**Kick-off: bare hexacopter frame kit**

Small film crews and serious hobbyists want a six-rotor frame that carries a stabilised camera and takes their own electronics. We sell it bare, as a mid-priced kit, about 200 a year. Motors, propellers, boards, cables and battery are the buyer's.

**It must take**
- Motors 40 to 48 mm across, with M3 base holes in pairs 19 to 28 mm apart, and 381 mm propellers with at least 20 mm between tips.
- Flight controller and power board on the usual M3 squares of 30.5 and 45 mm.
- A 1.3 kg battery, 60 mm wide and 40 mm high, changed without tools beyond its strap.
- A 1.5 kg gimbal and camera on two rails 60 mm apart. The rail grommets need 13 mm holes. Leave 220 mm clear below for the camera.
- Up to 200 g of radio gear on each side, counted within the payload.

**Loads**
- 20 N thrust per rotor. No motor seat may roll about its arm under 2 N m, yet the owner must be able to level each one by hand.
- Take-off mass 5.5 kg, landing at 3 g: 160 N.
- It must stand on a 20 degree slope.

**Size and mass**
- Without propellers, inside a 1,000 mm circle and 550 mm high, to go in a car.
- Bare frame 1.5 kg.

**Use**
- Dry weather, strong sun, up to 40 °C. The controller needs a cover that lets its lights be seen and isn't pressed onto the boards if the craft tips over.
- A broken arm is changed with hand tools, without taking the centre apart.

We have a general workshop for cutting, machining, printing and assembly. Outside firms do moulding, forming, casting, sheet metal and finishing, and hardware comes from catalogues.

# The design

**Where the rotors go**

The propellers set the plan. In a regular hexagon each motor is as far from its neighbours as from the centre, so 381 mm propellers with a 20 mm gap need at least 401 mm. I take 405 mm, which leaves 24 mm. A 60 mm long motor mount then ends 435 mm out, well inside the 1,000 mm circle.

Each arm is a cantilever with 20 N at its end. A carbon tube suits this, and its bore carries the motor leads. I compare 16 and 25 mm tubes, both with a 1 mm wall. With the outer support 115 mm from the centre, the free length is 290 mm and the moment 5.8 N m. The 25 mm tube has a second moment of 5,440 mm⁴, so at 70 GPa it bends 20 × 290³ / (3 × 70,000 × 5,440) = 0.43 mm. The 16 mm tube is four times softer. It also gives friction a shorter lever, which matters below. I buy 25 mm roll-wrapped tube in 400 mm lengths; the inner ends lie 35 mm from the centre.

**Holding a tube that must also turn**

A cross bolt would hold the arm, but it would weaken the tube and fix the motor's angle. Split clamps leave the tube whole and let the owner level the motor. Two per arm, 50 mm apart, take bending as a couple: 5,800 / 50 = 116 N at the inner one and 136 N at the outer.

Each clamp has two M3 screws at 0.2 N m, about 330 N each. At a friction of 0.2, two clamps hold 2 × 2 × 0.2 × 660 N × 12.5 mm = 6.6 N m. I expect nylon to settle and lose half, which leaves 3.3 N m against the 2 N m asked. The 16 mm tube would be left with 2.1 N m, too close. The halves stay 1 mm apart so that the screws squeeze the tube. In steel, the 48 long screws of hub and mounts would weigh 143 g and put the frame 0.21 kg over its mass. I buy them in 7075 aluminium, at 51 g; 330 N on a thread of 5 mm² is 66 MPa, which it bears easily.

The same clamps hold the motor mounts, so one frame needs 48 equal halves and a year 9,600. That pays for an injection mould in PA6-GF30. One shape has to serve above and below, in hub and mount; a spigot on one side and a socket on the other let two equal halves register.

**The centre**

A one-piece moulded hub would need a large tool for 200 parts a year. Two flat plates with the clamps between them need only a router. They are 2 mm thick, 38 mm apart and 240 mm across the arm flats. Long screws run through upper plate, clamp and lower plate into broaching nuts, so nothing is held from below. Windows between the arms save mass and let speed controllers be tied down.

Carbon plate would be stiffer, but it screens radio. Glass-epoxy is about twice as stiff as phenolic laminate, but wears cutters hard. I use phenolic and add thickness where stiffness matters.

Both plates carry the 30.5 and 45 mm board squares. The power board stands on 15 mm spacers between the tube ends and can be 51 mm square at most. The controller sits on four lugs in the upper plate's bore.

Each motor plate is 2 mm laminate on two clamps. With 20 N midway between them, the 30 mm of width beside the shaft hole sees 250 N mm / 20 mm³ = 12.5 MPa. Four diagonal slots take the range of motor bases.

**Legs that don't wrench the hub**

The camera needs 220 mm below it, so the legs are long and spread wide. One T-shaped leg on each side would bring 80 N × 172 mm = 13.8 N m into the thin lower plate. I close the load within the gear instead. Two legs and a bracket form an arch, front and rear, and ten rods join the arches. The landing moment becomes a couple of 40 × 172 / 60 = 115 N between the bracket's upper and lower strips. The hub sees only 40 N at each of four brass standoffs.

The legs are 4 mm phenolic, as stiff sideways as about 3 mm of glass-epoxy and no heavier. Between the two lowest rods, 74 mm apart, a leg 23 mm wide should buckle near 1.5 kN if the arches don't sway. Higher up, beside the leg's long slot, up to 176 mm lies free between rods and takes bending too; that stretch must be tested. The brackets are 3 mm.

A small aluminium block at each upper corner is screwed tight between leg and rod, and hangs on its standoff. No soft plastic spacer lies in that grip.

The skids are 10 mm aluminium tube with a 1 mm wall, held by rubber grommets in the leg eyes. If the end caps took a whole landing, the skid would see 40 N × 146 mm / 58 mm³ = 101 MPa, which 6061-T6 bears. In fact the grommets hang 0.05 mm over the floor and soon share the load.

The battery tray sits on the lower rods by nylon P-clips, and two side plates on the lower rungs. Horns on each panel stop it against the legs, so the clips needn't resist sliding.

**A clear cover with something behind it**

The dome is vacuum-formed PETG, 1 mm thick and 100 mm high. Its 3.8 mm screw holes leave 0.4 mm around each screw; a 40 °C rise grows the brim by about 107 × 0.00006 × 40 = 0.26 mm there.

Behind it, four posts carry a ring, and four laminate hoops snap into the ring. They pass about 2.4 mm inside the dome at their crowns, so a push lands on them before it reaches the boards. The cage is routed and turned, so the dome's form is the only tooling here.

**Building and mending it**

Gear standoffs go on the lower plate first, because the tubes later cover their screws. Then come lower clamp halves, tubes, upper halves, upper plate and the 24 screws. Mounts are built loosely and slid on. The bare frame is levelled face down on six equal blocks, since the posts stand 48 mm above the motor seats. The gear, built separately, is screwed on from below; ring, hoops and dome finish it.

To change an arm, the owner takes off the dome and eases four screws. The inner two are reached through notches in the ring. The tube draws out after 85 mm. Motor leads enter its outer end and leave inside the hub; battery leads rise through the lower plate's centre hole.

**Check against the brief**

- Propeller gap: met, 24 mm.
- Circle and height: met, 871 mm against 1,000 and 496 mm against 550.
- Camera clearance: met, 253 mm unloaded; the skids and rubber can give 2.5 mm before the leg tips touch the ground.
- Battery: met. The way is 71 mm between screw heads and 48 mm high, so taller packs don't go in.
- Motors, boards and gimbal rails: met, with the 51 mm limit on the power board. The motor slots take hole pairs 19 to 28 mm apart, with 56 mm free between the mount's screw heads. Both plates have the two board squares, and the brackets 13 mm rail holes 60 mm apart.
- Side gear: places provided; 200 g to be tested.
- Slope: met. Even with the centre of mass at the upper plate, 210 mm of base against 396 mm of height gives 28 degrees, where 20 are asked.
- 2 N m grip: 3.3 N m after settling by calculation, but not yet shown. It relies on nylon, and I have assumed both its friction and its loss. The grip must be measured after a spell at 40 °C before the mould is ordered, and screw torque must be checked after the first flights.
- 20 N thrust and 160 N landing: to be tested. Tubes, at 5,800 / 435 = 13 MPa, and motor plates have margin on paper, but I haven't worked out the bending of the hub plates or the sideways buckling of the upper legs. Both sums are due before release. The landing test must include the battery on its clips and the camera on the brackets, which aren't proven either.
- Lights seen through the cover: met, the dome is clear.
- Tip-over and 40 °C sun: to be tested.
- Levelling and arm change by hand: met.
- Mass: missed. I estimate 1.62 kg against 1.5 kg. With battery and camera that leaves 1.1 kg for motors, propellers and electronics. The clamp halves and the landing gear must give up 0.12 kg between them; how much each can spare has to be worked out, as it may cost grip or stiffness. The model that follows is still the heavy one, and its release, with the order for the clamp mould, has to wait for this.
- Price: not costed. Parts, tooling and labour have to be added up before release.

The phenolic hub plates are softer than glass-epoxy ones. That stays open until their bending is known, and they may have to become thicker. I accept two weaknesses. The tube ends and hub sides are open, so this is a dry-weather craft. And the tube covers the motor's own screws, so changing a motor means sliding the mount off and levelling it again.

design.py (build123d, millimetres) builds the pieces and their assembly, and ends with product, the parts list, where each made piece names the folder of its shop programs. Its other words: bodies: what moves as one, the first standing still; joins: how the copies of a body hold; joints: a tree, each at 0 in the pose drawn; holds_by: the pair that keeps a setting, or hand, or load; flexible: thin and springy; order: each copy with the way it comes from, and how far; show: about six seconds of the product at work; comes_out: pulls right out; carries: the load of its use; yearly: how many are made in a year; spec: the ratings, loads, sizes and flows of such a product; tools: tool points with their payload.

FILE: design.py
"""Hexacopter frame kit, 25/400: six carbon arms in a two-plate hub, a clear dome and arched landing gear.

The kit is sold bare: motors, propellers, boards, cables and battery are the buyer's.
"""
import math

from build123d import *


# Stock and fasteners
SHEET = 2
BRACKET_SHEET = 3
LEG_SHEET = 4  # as stiff and as heavy in phenolic as 3 mm of G10
M3, M3_PITCH, M3_CLEAR = 3, 0.5, 3.4
TAP_DEPTH, TAP_DRILL, TAP_DRILL_DEPTH = 11, 2.5, 14  # in both ends of rods and posts
EDGE = 0.3  # chamfer of turned ends and lead-ins
BUTTON_HEAD = (5.7, 1.65, 2)  # ISO 7380 M3: across, high, key
CAP_HEAD_D, CAP_HEAD_H, CAP_KEY_AF = 5.5, 3, 2.5
NUT_AF, NUT_H = 5.5, 2.4  # ISO 4032 M3
COLLAR_D, LOCK_NUT_H = 5.2, 4  # ISO 10511 M3
WASHER_D, WASHER_BORE, WASHER_T = 7, 3.2, 0.5  # ISO 7089 M3
PRESS_NUT_D, PRESS_NUT_H, PRESS_NUT_HOLE, PRESS_NUT_SHANK = 5.56, 1.5, 4.25, 1.5  # M3 broaching nut for laminate

# Arms
ARMS = 6
ARM_Z = 375  # floor to the plane of the tubes
ARM_TIP = 435
TUBE_D = 25
TUBE_L = 400  # the inner end reaches past the inner clamp
TUBE_WALL = 1

# Split clamp for 25 mm tube
CLAMP_W, CLAMP_T, CLAMP_H = 44, 10, 38  # as a pair
# The clamp screws run in plain, captive nuts with medium threadlocker, so 0.2 N m gives 330 N a screw.
# Two clamps then hold 6.6 N m and 530 N, and half of that once the nylon has settled.
CLAMP_GAP = 1  # stays open, so that the screws squeeze the tube
CLAMP_PITCH, CLAMP_HOLE = 36, 3.2
CLAMP_DRAFT = 0.6  # so that it leaves the mould
CLAMP_CORNER = 0.8
CLAMP_WALL, CROWN_WALL, CLAMP_RIB = 2.2, 3.4, 2.2  # cored from the back, which leaves the saddle whole
CORE_REACH, CORE_DEPTH, CORE_CORNER, CROWN_FLOOR = 14, 13, 1.2, 0.6
PIP_D, PIP_H, PIP_PITCH, PIP_HOLE = 2, 1.6, 16, 2.25  # two pips locate a half on its plate
SPIGOT_D, SPIGOT_L, SOCKET_D = 5.2, 2.2, 5.4  # round the screws: each half's spigot enters the other's socket
TRAP_AF, TRAP_DEPTH = NUT_AF - 0.06, 2  # the mounts' nuts are pressed into these hexagons

# Motor mount
MOUNT_L, MOUNT_CORNER, MOUNT_WAIST = 60, 1.5, 1.5
MOTOR_R = ARM_TIP - MOUNT_L / 2
MOUNT_CLAMPS = (-(MOUNT_L - CLAMP_T) / 2, (MOUNT_L - CLAMP_T) / 2)
SHAFT_HOLE = 11
MOTOR_PAIRS, MOTOR_SLOT = (19, 28), 3.2  # outrunner bases with M3 hole pairs 19 to 28 apart

# Hub
HUB_R = 120  # centre to the flat under each arm
HUB_CLAMPS = (65, HUB_R - CLAMP_T / 2)
HUB_CORNER = 2
WINDOW_R, WINDOW_L, WINDOW_W = 91, 80, 22
PORT_R, PORT_D = 47, 20
UPPER_BORE = 60
LOWER_BORE = 32  # for the battery leads
BOARD_SQUARES = (30.5, 45)  # the standard M3 patterns of flight controllers and power boards
LUG_W, LUG_ROOT = 9, 2  # four lugs in the upper bore carry the flight controller
BOARD_SPACER_D, BOARD_SPACER_L = 6, 15
DECK_Z = ARM_Z + CLAMP_H / 2 + SHEET  # top of the upper plate
BELLY_Z = ARM_Z - CLAMP_H / 2 - SHEET  # underside of the lower plate

# Dome and its cage; heights are over the upper plate
DOME_R, DOME_H, DOME_WALL, DOME_DRAFT, DOME_FILLET = 97, 100, 1, 4, 3
BRIM_R = 112
BRIM_SCREW_R, BRIM_HOLE = 107, 3.8  # with room for the dome to grow in the sun
POST_D, POST_L, POST_X, POST_Y = 7, 48, 42, 61
RING_OUT, RING_IN = 82, 65
DRIVER_WAY = 5  # notches in the ring, over the inner clamps' screws
HOOP_OFFSET = 36  # each hoop's plane from the centre
HOOP_R, HOOP_CROWN = 80, 89
HOOP_CROWN_W = 8
HOOP_SHOULDER, HOOP_SEAT = 53, 61  # half spans: where it lies on the ring, and the root of the ring's slot
HOOP_TIP_H, HOOP_TIP_W = 28, 1.6
HOOP_BARB, HOOP_LAND = 0.6, 1  # hooks under the ring
LAP_H = 75  # the half laps meet here
SLOT_W = SHEET + 0.2
NOTCH_SET = 0.4  # the round end of a hoop's notch starts this far short of its seat, and bears on the other piece's corners
RELIEF_D = 1.8  # in the corners of the ring's slots

# Landing gear; points are (x, z) of the right legs
CAP_D, CAP_L, CAP_END = 16, 14, 2
SKID_X, SKID_Z = 231, CAP_D / 2
SKID_D, SKID_L = 10, 430
SKID_WALL = 1
EYE_R = 9
EYE_CLEAR, EYE_MOUTH = 2.5, 8  # the eye ends this far over the floor, in a mouth too narrow for the skid; on landing only rubber touches
GROMMET_HOLE, GROMMET_D, GROMMET_FLANGE = 12.7, 15.9, 1.6  # the usual grommet for a 1/2 inch hole
RUBBER_BORE = 9.5  # 3/8 inch grommets and caps, stretched over the skid
ROD_D, ROD_L = 6, 120
ROD_X, UPPER_ROD_Z, LOWER_ROD_Z = 49.5, 334, 274
RUNGS = ((163, 200), (197, 143), (222, 73))
RODS = ((ROD_X, UPPER_ROD_Z), (ROD_X, LOWER_ROD_Z), *RUNGS)
ROOT_X, ROOT_TOP, ROOT_BOTTOM = 43.5, 340, 267
LEG_BACK = ((SKID_X + EYE_R, SKID_Z), (192, 190), (51.5, ROOT_TOP))
LEG_BELLY = ((52.5, ROOT_BOTTOM), (168, 161), (SKID_X - EYE_R, SKID_Z))
LEG_SLOT_TOP = ((57, 312), (94, 283), (127, 248.5))
LEG_SLOT_BOTTOM = ((122, 243.5), (93, 266), (57, 288))
LEG_CORNER = 3
BRACKET_HALF, BRACKET_FOOT_HALF, BRACKET_BOTTOM, BRACKET_CORNER = 54, 51, 253, 5
OPENING_BOTTOM, OPENING_TOP, OPENING_CORNER = 276, 329, 4  # a battery up to 70 wide and 48 high slides in on the tray
RAIL_D, RAIL_PITCH, RAIL_Z = 13, 60, 264.5  # for the grommets of 60 mm gimbal rails
EAR_D, EAR_X, EAR_Z = 5, 45.5, 259
BRACKET_SLOT = (30, 8)

# Gear to hub: each corner block is screwed tight between a leg and a top rod, and hangs on a brass standoff. All its screws take 0.5 N m.
GEAR_X, GEAR_Y = 59, 48
BLOCK_W, BLOCK_H, BLOCK_NOSE = 16, 10, 4.5  # flat bar, and how far it runs past each hole
TOP_ROD_L = ROD_L - 2 * BLOCK_W
SPACER_AF, SPACER_L = 5.5, BELLY_Z - UPPER_ROD_Z - BLOCK_H / 2

# Tray and side plates, each on four P-clips
CLIP_W, CLIP_T, CLIP_BEND, CLIP_GAP, CLIP_HOLE, CLIP_SCREW, CLIP_END = 10, 1.2, 1, 0.2, 3.4, 11, 16  # 6 mm nylon P-clip
CLIP_RISE = ROD_D / 2 + CLIP_T
CLIP_LEGS = 2 * CLIP_T + CLIP_GAP
PANEL_CORNER = 5
HORN_W, HORN_CORNER, HORN_PLAY = 6, 2, 0.2  # four horns stop each panel against the legs
TRAY_W, TRAY_L, TRAY_CLIP_Y = 100, 100, 25
STRAP_L, STRAP_W = 26, 4  # for 25 mm straps
TRAY_STRAPS, TRAY_SLOT = 81, (68, 3)
SIDE_W, SIDE_L, SIDE_CLIP_Y = 66, 92, 39
SIDE_SPAN = math.dist(RUNGS[1], RUNGS[2])
SIDE_LEAN = math.degrees(math.atan2(RUNGS[2][0] - RUNGS[1][0], RUNGS[1][1] - RUNGS[2][1]))
SIDE_STRAPS, TIE_SLOT, TIE_GRID = 46, (10, 3), (22, 66)

ON_FLOOR = (Align.CENTER, Align.CENTER, Align.MIN)
HANGING = (Align.CENTER, Align.CENTER, Align.MAX)


def make_arm_tube():
    with BuildPart() as tube:
        with BuildSketch(Plane.YZ):
            Circle(TUBE_D / 2)
            Circle(TUBE_D / 2 - TUBE_WALL, mode=Mode.SUBTRACT)
        extrude(amount=TUBE_L)
    return tube.part


def clamp_block():
    """A clamp half before its back is cored: drafted from the back, with saddle, spigot and socket."""
    with BuildPart() as block:
        with BuildSketch(Plane.XY.offset(CLAMP_H / 2).reverse()):
            RectangleRounded(CLAMP_T, CLAMP_W, CLAMP_CORNER)
        extrude(amount=(CLAMP_H - CLAMP_GAP) / 2, taper=CLAMP_DRAFT)
        Cylinder(TUBE_D / 2, 2 * CLAMP_T, rotation=(0, 90, 0), mode=Mode.SUBTRACT)
        chamfer(block.faces(Select.LAST).filter_by(GeomType.CYLINDER).sort_by(SortBy.AREA)[-1].edges().sort_by(SortBy.LENGTH)[-2:], EDGE)
        with Locations((0, CLAMP_PITCH / 2, CLAMP_GAP / 2)):
            Cylinder(SPIGOT_D / 2, SPIGOT_L, align=HANGING)
        chamfer(block.edges().sort_by(Axis.Z)[0], EDGE)
        with Locations((0, -CLAMP_PITCH / 2, CLAMP_GAP / 2)):
            Cylinder(SOCKET_D / 2, SPIGOT_L, align=ON_FLOOR, mode=Mode.SUBTRACT)
    return block.part


def clamp_pocket(wall, middle, length, floor_radius=0):
    """The room of a pocket in the back; its floor follows the saddle."""
    with BuildPart() as pocket:
        with BuildSketch(Plane(origin=(0, middle, CLAMP_H / 2), x_dir=(1, 0, 0), z_dir=(0, 0, -1))):
            RectangleRounded(CLAMP_T - 2 * wall, length, CORE_CORNER)
        extrude(amount=CORE_DEPTH, taper=CLAMP_DRAFT)
        Cylinder(TUBE_D / 2 + wall, CLAMP_T, rotation=(0, 90, 0), mode=Mode.SUBTRACT)
        if floor_radius:
            fillet([edge for edge in pocket.edges() if edge.bounding_box().max.Z < CLAMP_H / 2 - EDGE], floor_radius)
    return pocket.part


def make_clamp_half():
    """The tube runs along x through the origin."""
    block, side = clamp_block(), CORE_REACH - (PIP_PITCH + CLAMP_RIB) / 2
    pockets = [clamp_pocket(CROWN_WALL, 0, PIP_PITCH - CLAMP_RIB, CROWN_FLOOR), *[clamp_pocket(CLAMP_WALL, s * (CORE_REACH - side / 2), side) for s in (-1, 1)]]
    back, through = Plane.XY.offset(CLAMP_H / 2), (CLAMP_H - CLAMP_GAP) / 2 + SPIGOT_L
    with BuildPart() as half:
        add(block)
        add(pockets, mode=Mode.SUBTRACT)
        with BuildSketch(back):
            with GridLocations(0, CLAMP_PITCH, 1, 2):
                RegularPolygon(TRAP_AF / 2, 6, major_radius=False)
        extrude(amount=-TRAP_DEPTH, mode=Mode.SUBTRACT)
        with Locations(back), GridLocations(0, CLAMP_PITCH, 1, 2):
            Cone(CLAMP_HOLE / 2, CLAMP_HOLE / 2 + through * math.tan(math.radians(CLAMP_DRAFT)), through, align=HANGING, mode=Mode.SUBTRACT)
        with Locations(back), GridLocations(0, PIP_PITCH, 1, 2):
            Cone(PIP_D / 2, PIP_D / 2 - EDGE, PIP_H, align=ON_FLOOR)
    return half.part


def make_motor_plate():
    with BuildPart() as plate:
        with BuildSketch():
            RectangleRounded(MOUNT_L, CLAMP_W, MOUNT_CORNER)
            waist_r = ((MOUNT_L / 2 - CLAMP_T) ** 2 + MOUNT_WAIST**2) / (2 * MOUNT_WAIST)
            with GridLocations(0, CLAMP_W + 2 * (waist_r - MOUNT_WAIST), 1, 2):
                Circle(waist_r, mode=Mode.SUBTRACT)
            with PolarLocations(sum(MOTOR_PAIRS) / 4, 4, 45):
                SlotCenterToCenter((MOTOR_PAIRS[1] - MOTOR_PAIRS[0]) / 2, MOTOR_SLOT, mode=Mode.SUBTRACT)
        extrude(amount=SHEET)
        Hole(SHAFT_HOLE / 2)
        for pitch, diameter in ((CLAMP_PITCH, M3_CLEAR), (PIP_PITCH, PIP_HOLE)):
            with GridLocations(MOUNT_L - CLAMP_T, pitch, 2, 2):
                Hole(diameter / 2)
    return plate.part


def centre_plate(screw_hole):
    """What the two centre plates share: outline, windows between the arms and the clamps' holes."""
    with BuildPart() as plate:
        with BuildSketch() as sketch:
            corners = [Vector(HUB_R, side * CLAMP_W / 2).rotate(Axis.Z, 360 / ARMS * arm - 90) for arm in range(ARMS) for side in (-1, 1)]
            Polygon(*corners, align=None)
            fillet(sketch.vertices(), HUB_CORNER)
            with PolarLocations(WINDOW_R, ARMS):
                SlotOverall(WINDOW_L, WINDOW_W, rotation=90, mode=Mode.SUBTRACT)
            with PolarLocations(PORT_R, ARMS):
                Circle(PORT_D / 2, mode=Mode.SUBTRACT)
        extrude(amount=SHEET)
        for radius in HUB_CLAMPS:
            for pitch, diameter in ((CLAMP_PITCH, screw_hole), (PIP_PITCH, PIP_HOLE)):
                with PolarLocations(radius, ARMS, -90), GridLocations(0, pitch, 1, 2):
                    Hole(diameter / 2)
    return plate.part


def make_upper_plate():
    blank = centre_plate(M3_CLEAR)
    with BuildPart() as plate:
        add(blank)
        with BuildSketch() as bore:
            Circle(UPPER_BORE / 2)
            with PolarLocations(UPPER_BORE / 2, 4, 45):
                SlotCenterToCenter(UPPER_BORE - math.sqrt(2) * BOARD_SQUARES[0], LUG_W, mode=Mode.SUBTRACT)
            fillet([v for v in bore.vertices() if Vector(v).length > UPPER_BORE / 2 - EDGE and abs(v.Y) > EDGE], LUG_ROOT)
        extrude(amount=SHEET, mode=Mode.SUBTRACT)
        for square in BOARD_SQUARES:
            with GridLocations(square, square, 2, 2):
                Hole(M3_CLEAR / 2)
        with GridLocations(2 * POST_X, 2 * POST_Y, 2, 2):
            Hole(M3_CLEAR / 2)
        with PolarLocations(BRIM_SCREW_R, ARMS):
            Hole(PRESS_NUT_HOLE / 2)
    return plate.part


def make_lower_plate():
    blank = centre_plate(PRESS_NUT_HOLE)
    with BuildPart() as plate:
        add(blank)
        Hole(LOWER_BORE / 2)
        for square in BOARD_SQUARES:
            with GridLocations(square, square, 2, 2):
                Hole(M3_CLEAR / 2)
        with GridLocations(2 * GEAR_X, 2 * GEAR_Y, 2, 2):
            Hole(M3_CLEAR / 2)
    return plate.part


def dome_body(inset, brim_r):
    """A solid of the dome's shape, inset from its outer skin, on a disc whose top is the brim's skin."""
    radius, centre, floor = DOME_R - inset, DOME_H - DOME_R, DOME_WALL - inset
    draft = math.radians(DOME_DRAFT)
    tangent = (radius * math.cos(draft), centre + radius * math.sin(draft))
    foot = (tangent[0] + (tangent[1] - floor) * math.tan(draft), floor)
    with BuildPart() as body:
        with BuildSketch(Plane.XZ) as section:
            with BuildLine():
                RadiusArc((0, centre + radius), tangent, radius)
                Polyline(tangent, foot, (brim_r, floor), (brim_r, floor - DOME_WALL), (0, floor - DOME_WALL), (0, centre + radius))
            make_face()
            fillet(section.vertices().sort_by_distance(foot)[0], DOME_FILLET + inset)
        revolve(axis=Axis.Z)
    return body.part


def make_dome():
    outside, inside = dome_body(0, BRIM_R), dome_body(DOME_WALL, BRIM_R)
    with BuildPart() as dome:
        add(outside)
        add(inside, mode=Mode.SUBTRACT)
        with PolarLocations(BRIM_SCREW_R, ARMS):
            Hole(BRIM_HOLE / 2)
    return dome.part


def tapped_rod(diameter, length):
    with BuildPart() as rod:
        Cylinder(diameter / 2, length, align=ON_FLOOR)
        chamfer(rod.edges().filter_by(GeomType.CIRCLE), EDGE)
        with Locations(Plane.XY.offset(length), Plane(origin=(0, 0, 0), z_dir=(0, 0, -1))):
            Cylinder(M3 / 2, TAP_DEPTH, align=HANGING, mode=Mode.SUBTRACT)
            Cylinder(TAP_DRILL / 2, TAP_DRILL_DEPTH, align=HANGING, mode=Mode.SUBTRACT)
    return rod.part


def make_post():
    return tapped_rod(POST_D, POST_L)


def make_cross_rod():
    return tapped_rod(ROD_D, ROD_L)


def make_top_rod():
    return tapped_rod(ROD_D, TOP_ROD_L)


def make_ring():
    with BuildPart() as ring:
        with BuildSketch():
            Circle(RING_OUT)
            Circle(RING_IN, mode=Mode.SUBTRACT)
            with PolarLocations(HOOP_SEAT, 4), GridLocations(0, 2 * HOOP_OFFSET, 1, 2):
                Rectangle(RING_OUT - HOOP_SEAT, SLOT_W, align=(Align.MIN, Align.CENTER), mode=Mode.SUBTRACT)
                with Locations((RELIEF_D / 2, 0)):
                    SlotCenterToCenter(SLOT_W, RELIEF_D, rotation=90, mode=Mode.SUBTRACT)
            with PolarLocations(HUB_CLAMPS[0] - DRIVER_WAY / 2, ARMS, -90), GridLocations(0, CLAMP_PITCH, 1, 2):
                SlotCenterToCenter(DRIVER_WAY, DRIVER_WAY, mode=Mode.SUBTRACT)
        extrude(amount=SHEET)
        with GridLocations(2 * POST_X, 2 * POST_Y, 2, 2):
            Hole(M3_CLEAR / 2)
    return ring.part


def hoop(lap_opens):
    """A crescent that is sprung over the ring; its half laps open upward (1) or downward (-1)."""
    seat = POST_L + SHEET
    hook, root = seat - SLOT_W, HOOP_SEAT - NOTCH_SET
    tip = math.sqrt(HOOP_R**2 - (HOOP_TIP_H - HOOP_CROWN + HOOP_R) ** 2)
    with BuildPart() as crescent:
        with BuildSketch():
            with BuildLine():
                ThreePointArc((-tip, HOOP_TIP_H), (0, HOOP_CROWN), (tip, HOOP_TIP_H))
                ThreePointArc((-HOOP_SHOULDER, seat), (0, HOOP_CROWN - HOOP_CROWN_W), (HOOP_SHOULDER, seat))
                for s in (-1, 1):
                    Line((s * HOOP_SHOULDER, seat), (s * root, seat))
                    ThreePointArc((s * root, seat), (s * (root + SLOT_W / 2), seat - SLOT_W / 2), (s * root, hook))
                    barb = s * (HOOP_SEAT - HOOP_BARB)
                    Polyline((s * root, hook), (barb, hook), (barb, hook - HOOP_LAND), (s * (tip - HOOP_TIP_W), HOOP_TIP_H), (s * tip, HOOP_TIP_H))
            make_face()
            with Locations((0, LAP_H + lap_opens * (HOOP_CROWN_W + NOTCH_SET))), GridLocations(2 * HOOP_OFFSET, 0, 2, 1):
                SlotCenterToCenter(2 * HOOP_CROWN_W, SLOT_W, rotation=90, mode=Mode.SUBTRACT)
        extrude(amount=SHEET)
    return crescent.part


def make_cross_hoop():
    return hoop(1)


def make_long_hoop():
    return hoop(-1)


def make_leg():
    """Lies flat: its y is the height over the floor."""
    with BuildPart() as leg:
        with BuildSketch() as outline:
            with BuildLine():
                ThreePointArc(*LEG_BACK)
                Polyline(LEG_BACK[-1], (ROOT_X, ROOT_TOP), (ROOT_X, ROOT_BOTTOM), LEG_BELLY[0])
                ThreePointArc(*LEG_BELLY)
                ThreePointArc(LEG_BELLY[-1], (SKID_X, SKID_Z - EYE_R), LEG_BACK[0])
            make_face()
            fillet(outline.vertices().group_by(Axis.X)[0], LEG_CORNER)
            with Locations((SKID_X, EYE_CLEAR)):
                Rectangle(2 * EYE_R, EYE_R, align=(Align.CENTER, Align.MAX), mode=Mode.SUBTRACT)
            fillet(outline.vertices().group_by(Axis.Y)[0], LEG_CORNER - 1)
            with Locations((SKID_X, SKID_Z)):
                Circle(GROMMET_HOLE / 2, mode=Mode.SUBTRACT)
                Rectangle(EYE_MOUTH, EYE_R, align=(Align.CENTER, Align.MAX), mode=Mode.SUBTRACT)
        extrude(amount=LEG_SHEET)
        with BuildSketch() as slot:
            with BuildLine():
                top = ThreePointArc(*LEG_SLOT_TOP)
                TangentArc(LEG_SLOT_TOP[-1], LEG_SLOT_BOTTOM[0], tangent=top % 1)
                ThreePointArc(*LEG_SLOT_BOTTOM)
                Line(LEG_SLOT_BOTTOM[-1], LEG_SLOT_TOP[0])
            make_face()
            fillet(slot.vertices().group_by(Axis.X)[0], LEG_CORNER - 1)
        extrude(amount=LEG_SHEET, dir=(0, 0, 1), mode=Mode.SUBTRACT)
        with Locations(*RODS):
            Hole(M3_CLEAR / 2)
    return leg.part


def make_bracket():
    """Lies flat: its y is the height over the floor."""
    with BuildPart() as bracket:
        with BuildSketch() as sketch:
            right = [(BRACKET_FOOT_HALF, BRACKET_BOTTOM), (BRACKET_HALF, LOWER_ROD_Z), (BRACKET_HALF, ROOT_TOP)]
            Polygon(*right, *[(-x, y) for x, y in reversed(right)], align=None)
            fillet(sketch.vertices(), BRACKET_CORNER)
            with Locations((0, (OPENING_TOP + OPENING_BOTTOM) / 2)):
                RectangleRounded(2 * ROOT_X, OPENING_TOP - OPENING_BOTTOM, OPENING_CORNER, mode=Mode.SUBTRACT)
            with Locations((0, RAIL_Z)):
                SlotOverall(*BRACKET_SLOT, mode=Mode.SUBTRACT)
        extrude(amount=BRACKET_SHEET)
        for diameter, x, z in ((M3_CLEAR, ROD_X, UPPER_ROD_Z), (M3_CLEAR, ROD_X, LOWER_ROD_Z), (RAIL_D, RAIL_PITCH / 2, RAIL_Z), (EAR_D, EAR_X, EAR_Z)):
            with Locations((-x, z), (x, z)):
                Hole(diameter / 2)
    return bracket.part


def make_gear_block():
    """The rod's screw runs along y through the origin, the standoff's along z; the leg lies at -y."""
    reach = GEAR_X - ROD_X
    with BuildPart() as block:
        with Locations((reach / 2, 0)):
            Box(reach + 2 * BLOCK_NOSE, BLOCK_W, BLOCK_H)
        Cylinder(M3_CLEAR / 2, BLOCK_W, rotation=(90, 0, 0), mode=Mode.SUBTRACT)
        with Locations((reach, (ROD_L - BLOCK_W) / 2 - GEAR_Y)):
            Hole(M3_CLEAR / 2)
        chamfer(block.edges().filter_by(GeomType.CIRCLE), EDGE)
    return block.part


def panel(width, length):
    """The outline of a panel, with a horn at each corner that reaches the leg."""
    with BuildSketch() as outline:
        RectangleRounded(width, ROD_L - 2 * HORN_PLAY, HORN_CORNER)
        with GridLocations(0, length + ROD_L, 1, 2):
            RectangleRounded(width - 2 * HORN_W, ROD_L, PANEL_CORNER, mode=Mode.SUBTRACT)
    return outline.sketch


def make_tray():
    outline = panel(TRAY_W, TRAY_L)
    with BuildPart() as tray:
        with BuildSketch():
            add(outline)
            SlotOverall(*TRAY_SLOT, mode=Mode.SUBTRACT)
            with GridLocations(TRAY_STRAPS, 0, 2, 1):
                SlotOverall(STRAP_L, STRAP_W, rotation=90, mode=Mode.SUBTRACT)
        extrude(amount=SHEET)
        with GridLocations(2 * (ROD_X - CLIP_SCREW), 2 * TRAY_CLIP_Y, 2, 2):
            Hole(M3_CLEAR / 2)
    return tray.part


def make_side_plate():
    outline = panel(SIDE_W, SIDE_L)
    with BuildPart() as plate:
        with BuildSketch():
            add(outline)
            with GridLocations(SIDE_STRAPS, 0, 2, 1):
                SlotOverall(STRAP_L, STRAP_W, rotation=90, mode=Mode.SUBTRACT)
            with GridLocations(*TIE_GRID, 2, 2):
                SlotOverall(*TIE_SLOT, mode=Mode.SUBTRACT)
            with GridLocations(SIDE_STRAPS, SIDE_STRAPS, 2, 2):
                SlotOverall(*TIE_SLOT, mode=Mode.SUBTRACT)
        extrude(amount=SHEET)
        with GridLocations(SIDE_SPAN - 2 * CLIP_SCREW, 2 * SIDE_CLIP_Y, 2, 2):
            Hole(M3_CLEAR / 2)
    return plate.part


def make_skid():
    with BuildPart() as skid:
        Cylinder(SKID_D / 2, SKID_L)
        chamfer(skid.edges().filter_by(GeomType.CIRCLE), EDGE)  # lead-in for the grommets
        Hole(SKID_D / 2 - SKID_WALL)
    return skid.part


# Bought parts


def make_skid_cap():
    """The skid's end lies on z = 0."""
    with BuildPart() as cap:
        with Locations((0, 0, CAP_END)):
            Cylinder(CAP_D / 2, CAP_L, align=HANGING)
        fillet(cap.edges().sort_by(Axis.Z)[-1], 1.5 * CAP_END)
        Cylinder(RUBBER_BORE / 2, CAP_L, align=HANGING, mode=Mode.SUBTRACT)
    return cap.part


def make_grommet():
    with BuildPart() as grommet:
        with Locations((0, 0, -GROMMET_FLANGE / 2), (0, 0, LEG_SHEET + GROMMET_FLANGE / 2)):
            Cylinder(GROMMET_D / 2, GROMMET_FLANGE)
        fillet(grommet.edges().filter_by(GeomType.CIRCLE), 0.4 * GROMMET_FLANGE)
        Cylinder(GROMMET_HOLE / 2, LEG_SHEET, align=ON_FLOOR)
        Hole(RUBBER_BORE / 2)
    return grommet.part


def make_p_clip():
    """The flat leg's outer face lies on z = 0; the rod runs along y above the origin."""
    loop, bend, upper = (ROD_D + CLIP_T) / 2, CLIP_BEND + CLIP_T / 2, CLIP_LEGS - CLIP_T / 2
    fall = math.asin((CLIP_RISE - upper - bend) / (loop + bend))
    knee = (loop + bend) * math.cos(fall)
    with BuildPart() as band:
        with BuildLine(Plane.XZ) as path:
            Line((CLIP_END, CLIP_T / 2), (0, CLIP_T / 2))
            CenterArc((0, CLIP_RISE), loop, -90, -270 - math.degrees(fall))
            CenterArc((knee, upper + bend), bend, 180 - math.degrees(fall), 90 + math.degrees(fall))
            Line((knee, upper), (CLIP_END, upper))
        with BuildSketch(Plane(origin=(CLIP_END, 0, CLIP_T / 2), x_dir=(0, 1, 0), z_dir=(-1, 0, 0))):
            Rectangle(CLIP_W, CLIP_T)
        sweep(path=path.line)
        with Locations((CLIP_SCREW, 0)):
            Hole(CLIP_HOLE / 2)
        fillet(band.edges().filter_by(Axis.Z).group_by(Axis.X)[-1], 0.4 * CLIP_W)
    return band.part


def make_board_spacer():
    with BuildPart() as spacer:
        Cylinder(BOARD_SPACER_D / 2, BOARD_SPACER_L, align=ON_FLOOR)
        chamfer(spacer.edges().filter_by(GeomType.CIRCLE), EDGE)
        Hole(M3 / 2)
    return spacer.part


def make_button_screw(length):
    across, high, key = BUTTON_HEAD
    with BuildPart() as screw:
        with BuildSketch(Plane.XZ):
            with BuildLine():
                crown, rim = (0.6 * key, high), (across / 2, EDGE)
                Polyline(rim, (across / 2, 0), (M3 / 2, 0), (M3 / 2, -length), (0, -length), (0, high), crown)
                RadiusArc(crown, rim, M3)
            make_face()
        revolve(axis=Axis.Z)
        with BuildSketch(Plane.XY.offset(high)):
            RegularPolygon(key / 2, 6, major_radius=False)
        extrude(amount=-key / 2, mode=Mode.SUBTRACT)
    return screw.part


def make_cap_screw(length):
    with BuildPart() as screw:
        Cylinder(CAP_HEAD_D / 2, CAP_HEAD_H, align=ON_FLOOR)
        chamfer(screw.edges().sort_by(Axis.Z)[-1], EDGE)
        Cylinder(M3 / 2, length, align=HANGING)
        with BuildSketch(Plane.XY.offset(CAP_HEAD_H)):
            RegularPolygon(CAP_KEY_AF / 2, 6, major_radius=False)
        extrude(amount=-CAP_HEAD_H / 2, mode=Mode.SUBTRACT)
    return screw.part


def hexagon(flats, high, turn=0):
    """A hexagon with turned ends and an M3 thread right through."""
    with BuildPart() as body:
        Cylinder(0.59 * flats, high, align=ON_FLOOR)
        chamfer(body.edges().filter_by(GeomType.CIRCLE), 0.08 * flats)
        with BuildSketch():
            RegularPolygon(flats / 2, 6, major_radius=False, rotation=turn)
        extrude(amount=high, mode=Mode.INTERSECT)
        Hole(M3 / 2)
    return body.part


def make_gear_spacer():
    return hexagon(SPACER_AF, SPACER_L, 30)


def make_mount_nut():
    return hexagon(NUT_AF, NUT_H)


def make_lock_nut():
    body = hexagon(NUT_AF, NUT_H)
    with BuildPart() as nut:
        add(body)
        Cylinder(COLLAR_D / 2, LOCK_NUT_H, align=ON_FLOOR)
        fillet(nut.edges().sort_by(Axis.Z)[-1], EDGE)
        Hole(M3 / 2)
    return nut.part


def make_washer():
    with BuildPart() as washer:
        Cylinder(WASHER_D / 2, WASHER_T, align=ON_FLOOR)
        Hole(WASHER_BORE / 2)
    return washer.part


def make_press_nut():
    """Its knurl, 4.68 across, cuts splines into the laminate; the shank is drawn at the hole's size"""
    with BuildPart() as nut:
        Cylinder(PRESS_NUT_D / 2, PRESS_NUT_H, align=ON_FLOOR)
        Cylinder(PRESS_NUT_HOLE / 2, PRESS_NUT_SHANK, align=HANGING)
        Hole(M3 / 2)
    return nut.part


# Places
FLIP = Rot(180, 0, 0)
UPRIGHT = Rot(90, 0, 0)  # stands a flat piece up; its thickness runs toward -y
SIDES = (Rot(0, 0, 0), Rot(0, 0, 180))


def up(z):
    return Pos(0, 0, z)


def four(x, y, z):
    return [Pos(i * x, j * y, z) for i in (1, -1) for j in (-1, 1)]


def bolts(clamps):
    return [clamp * Pos(0, s * CLAMP_PITCH / 2) for clamp in clamps for s in (-1, 1)]


arms = [up(ARM_Z) * Rot(0, 0, 360 / ARMS * k - 90) for k in range(ARMS)]
mounts = [arm * Pos(MOTOR_R, 0) for arm in arms]
hub_clamps = [arm * Pos(r, 0) for arm in arms for r in HUB_CLAMPS]
mount_clamps = [mount * Pos(x, 0) for mount in mounts for x in MOUNT_CLAMPS]
clamp_top = up(CLAMP_H / 2 + SHEET)
brim = [Rot(0, 0, 360 / ARMS * k) * Pos(BRIM_SCREW_R, 0, DECK_Z) for k in range(ARMS)]
posts = four(POST_X, POST_Y, DECK_Z)
hoop_place = Pos(0, SHEET / 2 - HOOP_OFFSET, DECK_Z) * UPRIGHT
board_spacers = four(BOARD_SQUARES[0] / 2, BOARD_SQUARES[0] / 2, BELLY_Z + SHEET)
gear_bolts = four(GEAR_X, GEAR_Y, BELLY_Z)

arches = [side * Pos(0, -ROD_L / 2) * UPRIGHT for side in SIDES]  # front, rear; z points outward
legs = [arch * hand for arch in arches for hand in (Pos(), up(LEG_SHEET) * Rot(0, 180, 0))]
rods = [Pos(s * x, ROD_L / 2, z) * UPRIGHT for s in (1, -1) for x, z in RODS[1:]]
top_rods = [side * Pos(ROD_X, TOP_ROD_L / 2, UPPER_ROD_Z) * UPRIGHT for side in SIDES]
rung_ends = [arch * Pos(s * x, z, LEG_SHEET) for arch in arches for s in (1, -1) for x, z in RUNGS]
lower_ends, top_ends = ([arch * Pos(s * ROD_X, z, LEG_SHEET + BRACKET_SHEET) for arch in arches for s in (1, -1)] for z in (LOWER_ROD_Z, UPPER_ROD_Z))
blocks = [side * Pos(ROD_X, 0, UPPER_ROD_Z) * end * Pos(0, (BLOCK_W - ROD_L) / 2) for side in SIDES for end in (Pos(), FLIP)]
skids = [side * Pos(SKID_X, 0, SKID_Z) * UPRIGHT for side in SIDES]

tray_place = up(LOWER_ROD_Z + CLIP_RISE)
side_middle = Pos((RUNGS[1][0] + RUNGS[2][0]) / 2, 0, (RUNGS[1][1] + RUNGS[2][1]) / 2)
side_places = [side * side_middle * Rot(0, -90 - SIDE_LEAN, 0) * up(CLIP_RISE) for side in SIDES]
panels = [(tray_place, 2 * ROD_X, TRAY_CLIP_Y), *[(place, SIDE_SPAN, SIDE_CLIP_Y) for place in side_places]]
clips = [place * end * Pos(-span / 2, s * y) * FLIP for place, span, y in panels for end in SIDES for s in (-1, 1)]
clip_bolts = [clip * Pos(CLIP_SCREW, 0) for clip in clips]

if __name__ == "__main__":
    tube, half, motor_plate, post, rod, leg, bracket = make_arm_tube(), make_clamp_half(), make_motor_plate(), make_post(), make_cross_rod(), make_leg(), make_bracket()
    cross_hoop, long_hoop, block, spacer, side_plate, skid = make_cross_hoop(), make_long_hoop(), make_gear_block(), make_gear_spacer(), make_side_plate(), make_skid()
    cap, grommet, p_clip, board_spacer = make_skid_cap(), make_grommet(), make_p_clip(), make_board_spacer()
    top_rod, washer, nut, lock_nut, press_nut = make_top_rod(), make_washer(), make_mount_nut(), make_lock_nut(), make_press_nut()
    screw, clamp_screw = {length: make_button_screw(length) for length in (6, 8, 12, 16, 30)}, make_cap_screw(45)
    assembly = Compound(children=[
        up(BELLY_Z) * make_lower_plate(),  # Lower plate-1
        up(DECK_Z - SHEET) * make_upper_plate(),  # Upper plate-1
        *[at * Pos(ARM_TIP - TUBE_L, 0) * tube for at in arms],  # Arm tube
        *[at * turn * half for clamps in (hub_clamps, mount_clamps) for turn in (FLIP, Pos()) for at in clamps],  # Clamp half
        *[at * up(CLAMP_H / 2) * motor_plate for at in mounts],  # Motor plate
        *[at * clamp_top * clamp_screw for at in bolts(hub_clamps)],  # Hub screw
        *[at * clamp_top * clamp_screw for at in bolts(mount_clamps)],  # Mount screw
        *[at * FLIP * up(CLAMP_H / 2 - TRAP_DEPTH) * nut for at in bolts(mount_clamps)],  # Mount nut
        *[at * board_spacer for at in board_spacers],  # Board spacer
        up(DECK_Z) * make_dome(),  # Dome-1
        *[at * up(DOME_WALL) * screw[6] for at in brim],  # Dome screw
        *[at * post for at in posts],  # Post
        up(DECK_Z + POST_L) * make_ring(),  # Ring-1
        *[side * hoop_place * cross_hoop for side in SIDES],  # Cross hoop
        *[side * Rot(0, 0, 90) * hoop_place * long_hoop for side in SIDES],  # Long hoop
        *[at * FLIP * up(SHEET) * screw[8] for at in board_spacers + posts],  # Short screw
        *[at * up(POST_L + SHEET) * screw[8] for at in posts],  # Short screw
        *[at * up(SHEET) * screw[8] for at in gear_bolts],  # Short screw
        *[at * FLIP * clamp_top * press_nut for at in bolts(hub_clamps)],  # Press nut
        *[at * FLIP * up(SHEET) * press_nut for at in brim],  # Press nut
        *[at * leg for at in legs],  # Leg
        *[at * up(LEG_SHEET) * bracket for at in arches],  # Bracket
        *[at * rod for at in rods],  # Cross rod
        *[at * top_rod for at in top_rods],  # Top rod
        *[at * up(WASHER_T) * screw[12] for at in rung_ends],  # Rod screw
        *[at * up(WASHER_T) * screw[16] for at in lower_ends],  # Bracket screw
        *[at * up(WASHER_T) * screw[30] for at in top_ends],  # Block screw
        *[at * block for at in blocks],  # Gear block
        *[at * up(-SPACER_L) * spacer for at in gear_bolts],  # Gear spacer
        *[at * FLIP * up(SPACER_L + BLOCK_H) * screw[16] for at in gear_bolts],  # Gear screw
        tray_place * make_tray(),  # Tray-1
        *[at * side_plate for at in side_places],  # Side plate
        *[at * p_clip for at in clips],  # P-clip
        *[at * FLIP * up(SHEET) * screw[12] for at in clip_bolts],  # Clip screw
        *[at * up(CLIP_LEGS) * washer for at in clip_bolts],  # Clip washer
        *[at * up(CLIP_LEGS + WASHER_T) * lock_nut for at in clip_bolts],  # Clip nut
        *[at * washer for at in rung_ends + lower_ends + top_ends],  # Washer
        *[at * Pos(s * SKID_X, SKID_Z) * grommet for at in arches for s in (1, -1)],  # Grommet
        *[at * skid for at in skids],  # Skid
        *[at * end * up(SKID_L / 2) * cap for at in skids for end in (Pos(), FLIP)],  # Skid cap
    ])


def run(name, first, count=1):
    """Names of copies that follow each other."""
    return [f"{name}-{first + k}" for k in range(count)]


def pick(name, *numbers):
    return [f"{name}-{k}" for k in numbers]


def put(copies, way, travel):
    return {"put": copies, "from": list(way), "travel": travel}


def every(joint, way, value):
    return {f"{joint} {k + 1}.{way}": value for k in range(ARMS)}


def outward(place):
    """The z of a place, as a direction."""
    return tuple(Plane(place).z_dir)


def tapped(*spans):
    return [{"male": False, "d": M3, "pitch": M3_PITCH, "from": [0, 0, a], "to": [0, 0, b]} for a, b in spans]


def laminate(folder):
    return {"folder": folder, "material": "phenolic laminate", "finish": "#232325 plastic"}


def stainless(size):
    return {"bought": size, "finish": "stainless steel"}


ABOVE, BELOW, FRONT, REAR = (0, 0, 1), (0, 0, -1), (0, -1, 0), (0, 1, 0)
ARM_PUSH = (2 * (ARM_TIP - TUBE_L), 11, 11) * 2  # the front and rear tubes meet each other, the rest a board spacer
ARM_DRAW = HUB_R - (ARM_TIP - TUBE_L)  # until the tube leaves the hub
MOUNT_RUN = ARM_TIP - MOUNT_L - HUB_R  # until the mount meets the hub
PANEL_NAMES = ("Tray-1", "Side plate-1", "Side plate-2")
CLIP_RODS = (5, 1, 4, 3, 8, 7)  # the cross rod under each pair of P-clips

# Clamp halves: 1-12 lower and 13-24 upper ones in the hub, 25-36 lower and 37-48 upper ones in the mounts.
# Washers: 1-12 at the rungs, 13-16 at the lower rods, 17-20 at the top rods, the front arch first. Press nuts: 1-24 hub, 25-30 dome.
product = {
    "name": "Hexacopter carbon frame kit 25/400",
    "yearly": 200,
    "pieces": {
        "Lower plate": laminate("lower_plate"),
        "Upper plate": laminate("upper_plate"),
        "Motor plate": laminate("motor_plate"),
        "Ring": laminate("ring"),
        "Cross hoop": laminate("cross_hoop"),
        "Long hoop": laminate("long_hoop"),
        "Leg": laminate("leg"),
        "Bracket": laminate("bracket"),
        "Tray": laminate("tray"),
        "Side plate": laminate("side_plate"),
        "Clamp half": {"folder": "clamp_half", "material": "PA6-GF30", "finish": "#232325 plastic"},
        "Dome": {"folder": "dome", "material": "PETG", "finish": "clear"},
        "Post": {"folder": "post", "material": "aluminium 6061-T6", "finish": "black anodised aluminium", "threads": tapped((0, TAP_DEPTH), (POST_L, POST_L - TAP_DEPTH))},
        "Cross rod": {"folder": "cross_rod", "material": "aluminium 6061-T6", "finish": "aluminium", "threads": tapped((0, TAP_DEPTH), (ROD_L, ROD_L - TAP_DEPTH))},
        "Top rod": {"folder": "top_rod", "material": "aluminium 6061-T6", "finish": "aluminium", "threads": tapped((0, TAP_DEPTH), (TOP_ROD_L, TOP_ROD_L - TAP_DEPTH))},
        "Gear block": {"folder": "gear_block", "material": "aluminium 6061-T6", "finish": "aluminium"},
        "Skid": {"folder": "skid", "material": "aluminium 6061-T6", "finish": "aluminium"},
        "Arm tube": {"bought": "carbon fibre tube 25 x 23 x 400, roll-wrapped, matt", "material": "carbon fibre", "finish": "#48484b plastic", "grams": 47},
        "Skid cap": {"bought": "push-on rubber end cap, bore 9.5, outside 16, 14 long", "material": "rubber", "finish": "black rubber", "grams": 2.2},
        "Grommet": {"bought": "rubber grommet for a 12.7 mm hole, 12.7 x 9.5, 4 mm panel", "material": "rubber", "finish": "black rubber", "grams": 0.75, "flexible": True},
        "P-clip": {"bought": "nylon P-clip 6 mm, 10 wide, for an M3 screw, black", "material": "PA6", "finish": "black plastic", "grams": 0.65, "flexible": True},
        "Board spacer": {"bought": "aluminium round spacer M3 x 15, threaded, outside 6", "material": "aluminium", "finish": "aluminium", "grams": 0.9, "threads": tapped((0, BOARD_SPACER_L))},
        "Gear spacer": {"bought": "hexagon standoff M3 x 15, female-female, 5.5 across flats, brass", "material": "brass", "finish": "brass", "grams": 2.64,
                        "threads": tapped((0, SPACER_L / 2), (SPACER_L, SPACER_L / 2))},
        "Hub screw": {"bought": "ISO4762 M3x45", "material": "aluminium 7075-T6", "finish": "black anodised aluminium", "grams": 1.07},
        "Mount screw": {"bought": "ISO4762 M3x45", "material": "aluminium 7075-T6", "finish": "black anodised aluminium", "grams": 1.07},
        "Gear screw": stainless("ISO7380 M3x16"),
        "Block screw": stainless("ISO7380 M3x30"),
        "Bracket screw": stainless("ISO7380 M3x16"),
        "Rod screw": stainless("ISO7380 M3x12"),
        "Clip screw": stainless("ISO7380 M3x12"),
        "Clip washer": stainless("ISO7089 M3"),
        "Clip nut": stainless("ISO10511 M3"),
        "Short screw": stainless("ISO7380 M3x8"),
        "Dome screw": stainless("ISO7380 M3x6"),
        "Mount nut": stainless("ISO4032 M3"),
        "Washer": stainless("ISO7089 M3"),
        "Press nut": {"bought": "broaching nut M3 with knurled shank, for laminate, hole 4.25", "material": "stainless steel 303", "finish": "stainless steel", "grams": 0.3,
                      "threads": tapped((PRESS_NUT_H, -PRESS_NUT_SHANK))},
    },
    "bodies": {
        "frame": ["Lower plate-1"],
        **{f"arm {k + 1}": run("Arm tube", k + 1) for k in range(ARMS)},
        **{f"mount {k + 1}": [*run("Motor plate", k + 1), *run("Clamp half", 25 + 2 * k, 2), *run("Clamp half", 37 + 2 * k, 2),
                              *run("Mount screw", 1 + 4 * k, 4), *run("Mount nut", 1 + 4 * k, 4)] for k in range(ARMS)},
    },
    "joins": [
        *[[copy, "Lower plate-1", "press"] for copy in run("Press nut", 1, 24)],
        *[[copy, "Upper plate-1", "press"] for copy in run("Press nut", 25, ARMS)],
        *[[f"Mount nut-{k + 1}", f"Clamp half-{25 + k // 2}", "press"] for k in range(24)],
        *[[copy, "Ring-1", "snap"] for copy in run("Cross hoop", 1, 2) + run("Long hoop", 1, 2)],
        *[[f"P-clip-{k + 1}", f"Cross rod-{CLIP_RODS[k // 2]}", "clamp"] for k in range(len(clips))],
        *[[f"Grommet-{k + 1}", f"Skid-{n}", "press"] for k, n in enumerate((1, 2, 2, 1))],
        *[[f"Grommet-{k}", f"Leg-{k}", "snap"] for k in range(1, 5)],
        *[[f"Skid cap-{k + 1}", f"Skid-{k // 2 + 1}", "press"] for k in range(4)],
    ],
    # No axis is driven. With its screws eased, a tube rolls and slides in the hub and a mount on its tube, until the motor seat is level.
    "joints": [
        *[{"name": f"arm {k + 1}", "type": "turn-slide", "on": "frame", "moves": f"arm {k + 1}", "at": tuple(hub_clamps[2 * k + 1].position), "axis": tuple(Plane(arms[k]).x_dir),
           "range": [-ARM_PUSH[k], ARM_DRAW], "comes_out": True, "holds_by": [f"Clamp half-{14 + 2 * k}", f"Arm tube-{k + 1}"]} for k in range(ARMS)],
        *[{"name": f"mount {k + 1}", "type": "turn-slide", "on": f"arm {k + 1}", "moves": f"mount {k + 1}", "at": tuple(mounts[k].position), "axis": tuple(Plane(arms[k]).x_dir),
           "range": [-MOUNT_RUN, MOUNT_L], "comes_out": True, "holds_by": [f"Clamp half-{25 + 2 * k}", f"Arm tube-{k + 1}"]} for k in range(ARMS)],
    ],
    "order": [
        {"group": "gear", "steps": [
            {"put": ["Bracket-2"]},
            put(run("Leg", 3, 2), FRONT, 20),
            put(run("Cross rod", 1, 8) + pick("Gear block", 2, 3), FRONT, 20),
            put(run("Top rod", 1, 2), FRONT, 20),
            put(run("Washer", 7, 6) + pick("Washer", 15, 16, 19, 20), REAR, 10),
            put(run("Rod screw", 7, 6) + run("Bracket screw", 3, 2) + run("Block screw", 3, 2), REAR, 35),
            put(pick("P-clip", 2, 3, 6, 7, 9, 12), FRONT, 130),
            put(pick("P-clip", 1, 4, 5, 8, 10, 11), FRONT, 60),
            *[step for k, (place, _, _) in enumerate(panels) for step in (
                put([PANEL_NAMES[k]], FRONT, ROD_L),
                put(run("Clip screw", 1 + 4 * k, 4), outward(place), 20),
                put(run("Clip washer", 1 + 4 * k, 4), outward(place * FLIP), 15),
                put(run("Clip nut", 1 + 4 * k, 4), outward(place * FLIP), 15))],
            put(pick("Gear block", 1, 4), FRONT, 20),
            put(run("Leg", 1, 2), FRONT, 20),
            put(["Bracket-1"], FRONT, 20),
            put(run("Washer", 1, 6) + pick("Washer", 13, 14, 17, 18), FRONT, 10),
            put(run("Rod screw", 1, 6) + run("Bracket screw", 1, 2) + run("Block screw", 1, 2), FRONT, 35),
            put(run("Grommet", 1, 2), FRONT, 15),  # pinched and worked into the eye
            put(run("Grommet", 3, 2), REAR, 15),
            put(run("Skid", 1, 2), FRONT, 300),
            put(pick("Skid cap", 1, 4), FRONT, 25),
            put(pick("Skid cap", 2, 3), REAR, 25)]},
        {"group": "deck", "steps": [
            {"put": ["Upper plate-1"]},
            put(run("Press nut", 25, ARMS), BELOW, 10),
            put(run("Post", 1, 4), ABOVE, 10),
            put(run("Short screw", 5, 4), BELOW, 15)]},
        {"put": ["Lower plate-1"]},
        put(run("Press nut", 1, 24), BELOW, 10),
        put(run("Gear spacer", 1, 4), BELOW, 20),
        put(run("Short screw", 13, 4), ABOVE, 15),
        put(run("Board spacer", 1, 4), ABOVE, 10),
        put(run("Short screw", 1, 4), BELOW, 15),
        put(run("Clamp half", 1, 12), ABOVE, 30),
        put(run("Arm tube", 1, ARMS), ABOVE, 40),
        put(run("Clamp half", 13, 12), ABOVE, 30),
        put(["@deck"], ABOVE, 30),
        put(run("Hub screw", 1, 24), ABOVE, 50),
        *[step for k in range(ARMS) for step in (
            {"group": f"mount {k + 1}", "steps": [
                {"put": run("Clamp half", 25 + 2 * k, 2)},
                put(run("Mount nut", 1 + 4 * k, 4), BELOW, 10),
                put(run("Clamp half", 37 + 2 * k, 2), ABOVE, 10),
                put(run("Motor plate", k + 1), ABOVE, 10),
                put(run("Mount screw", 1 + 4 * k, 4), ABOVE, 50)]},
            put([f"@mount {k + 1}"], Plane(arms[k]).x_dir, MOUNT_L + 10))],
        put(["@gear"], BELOW, 30),
        put(run("Gear screw", 1, 4), BELOW, 20),
        put(["Ring-1"], ABOVE, 10),
        put(run("Short screw", 9, 4), ABOVE, 15),
        put(run("Cross hoop", 1, 2), ABOVE, 40),
        put(run("Long hoop", 1, 2), ABOVE, 70),
        put(["Dome-1"], ABOVE, 110),
        put(run("Dome screw", 1, ARMS), ABOVE, 10),
    ],
    "show": [
        {"move": every("mount", "slide", -180), "seconds": 1.2},
        {"move": every("mount", "turn", 180), "seconds": 1.2},
        {"move": every("arm", "slide", 20) | every("arm", "turn", 180), "seconds": 1.2},
        {"move": every("mount", "slide", 0) | every("arm", "slide", 0), "seconds": 1.2},
        {"move": every("mount", "turn", 0) | every("arm", "turn", 0), "seconds": 1.2},
    ],
    # The kit has no supply rails, boards or cables. The buyer's motor leads run through the tubes to a power board on the four board spacers;
    # the flight controller sits on the upper plate's lugs.
    "tools": [{"on": "Bracket-1", "at": [0, -ROD_L / 2 - LEG_SHEET, RAIL_Z], "payload_kg": 1.5}],  # the gimbal hangs on rails through both brackets
    "carries": [{"on": ["Tray-1"], "newtons": 13}, {"on": ["Bracket-1", "Bracket-2"], "newtons": 15}],
    "spec": {
        "size": [None, 2 * ARM_TIP, DECK_Z + DOME_H],
        "grams": 1500,
        "loads": [
            {"on": "Motor plate-1", "newtons": 20, "way": ABOVE},  # one rotor's thrust
            {"joint": "arm 1.turn", "newton_metres": 2},
            {"joint": "mount 1.turn", "newton_metres": 2},
            {"on": "Lower plate-1", "newtons": 160, "way": BELOW},  # 5.5 kg landing at 3 g
        ],
    },
}
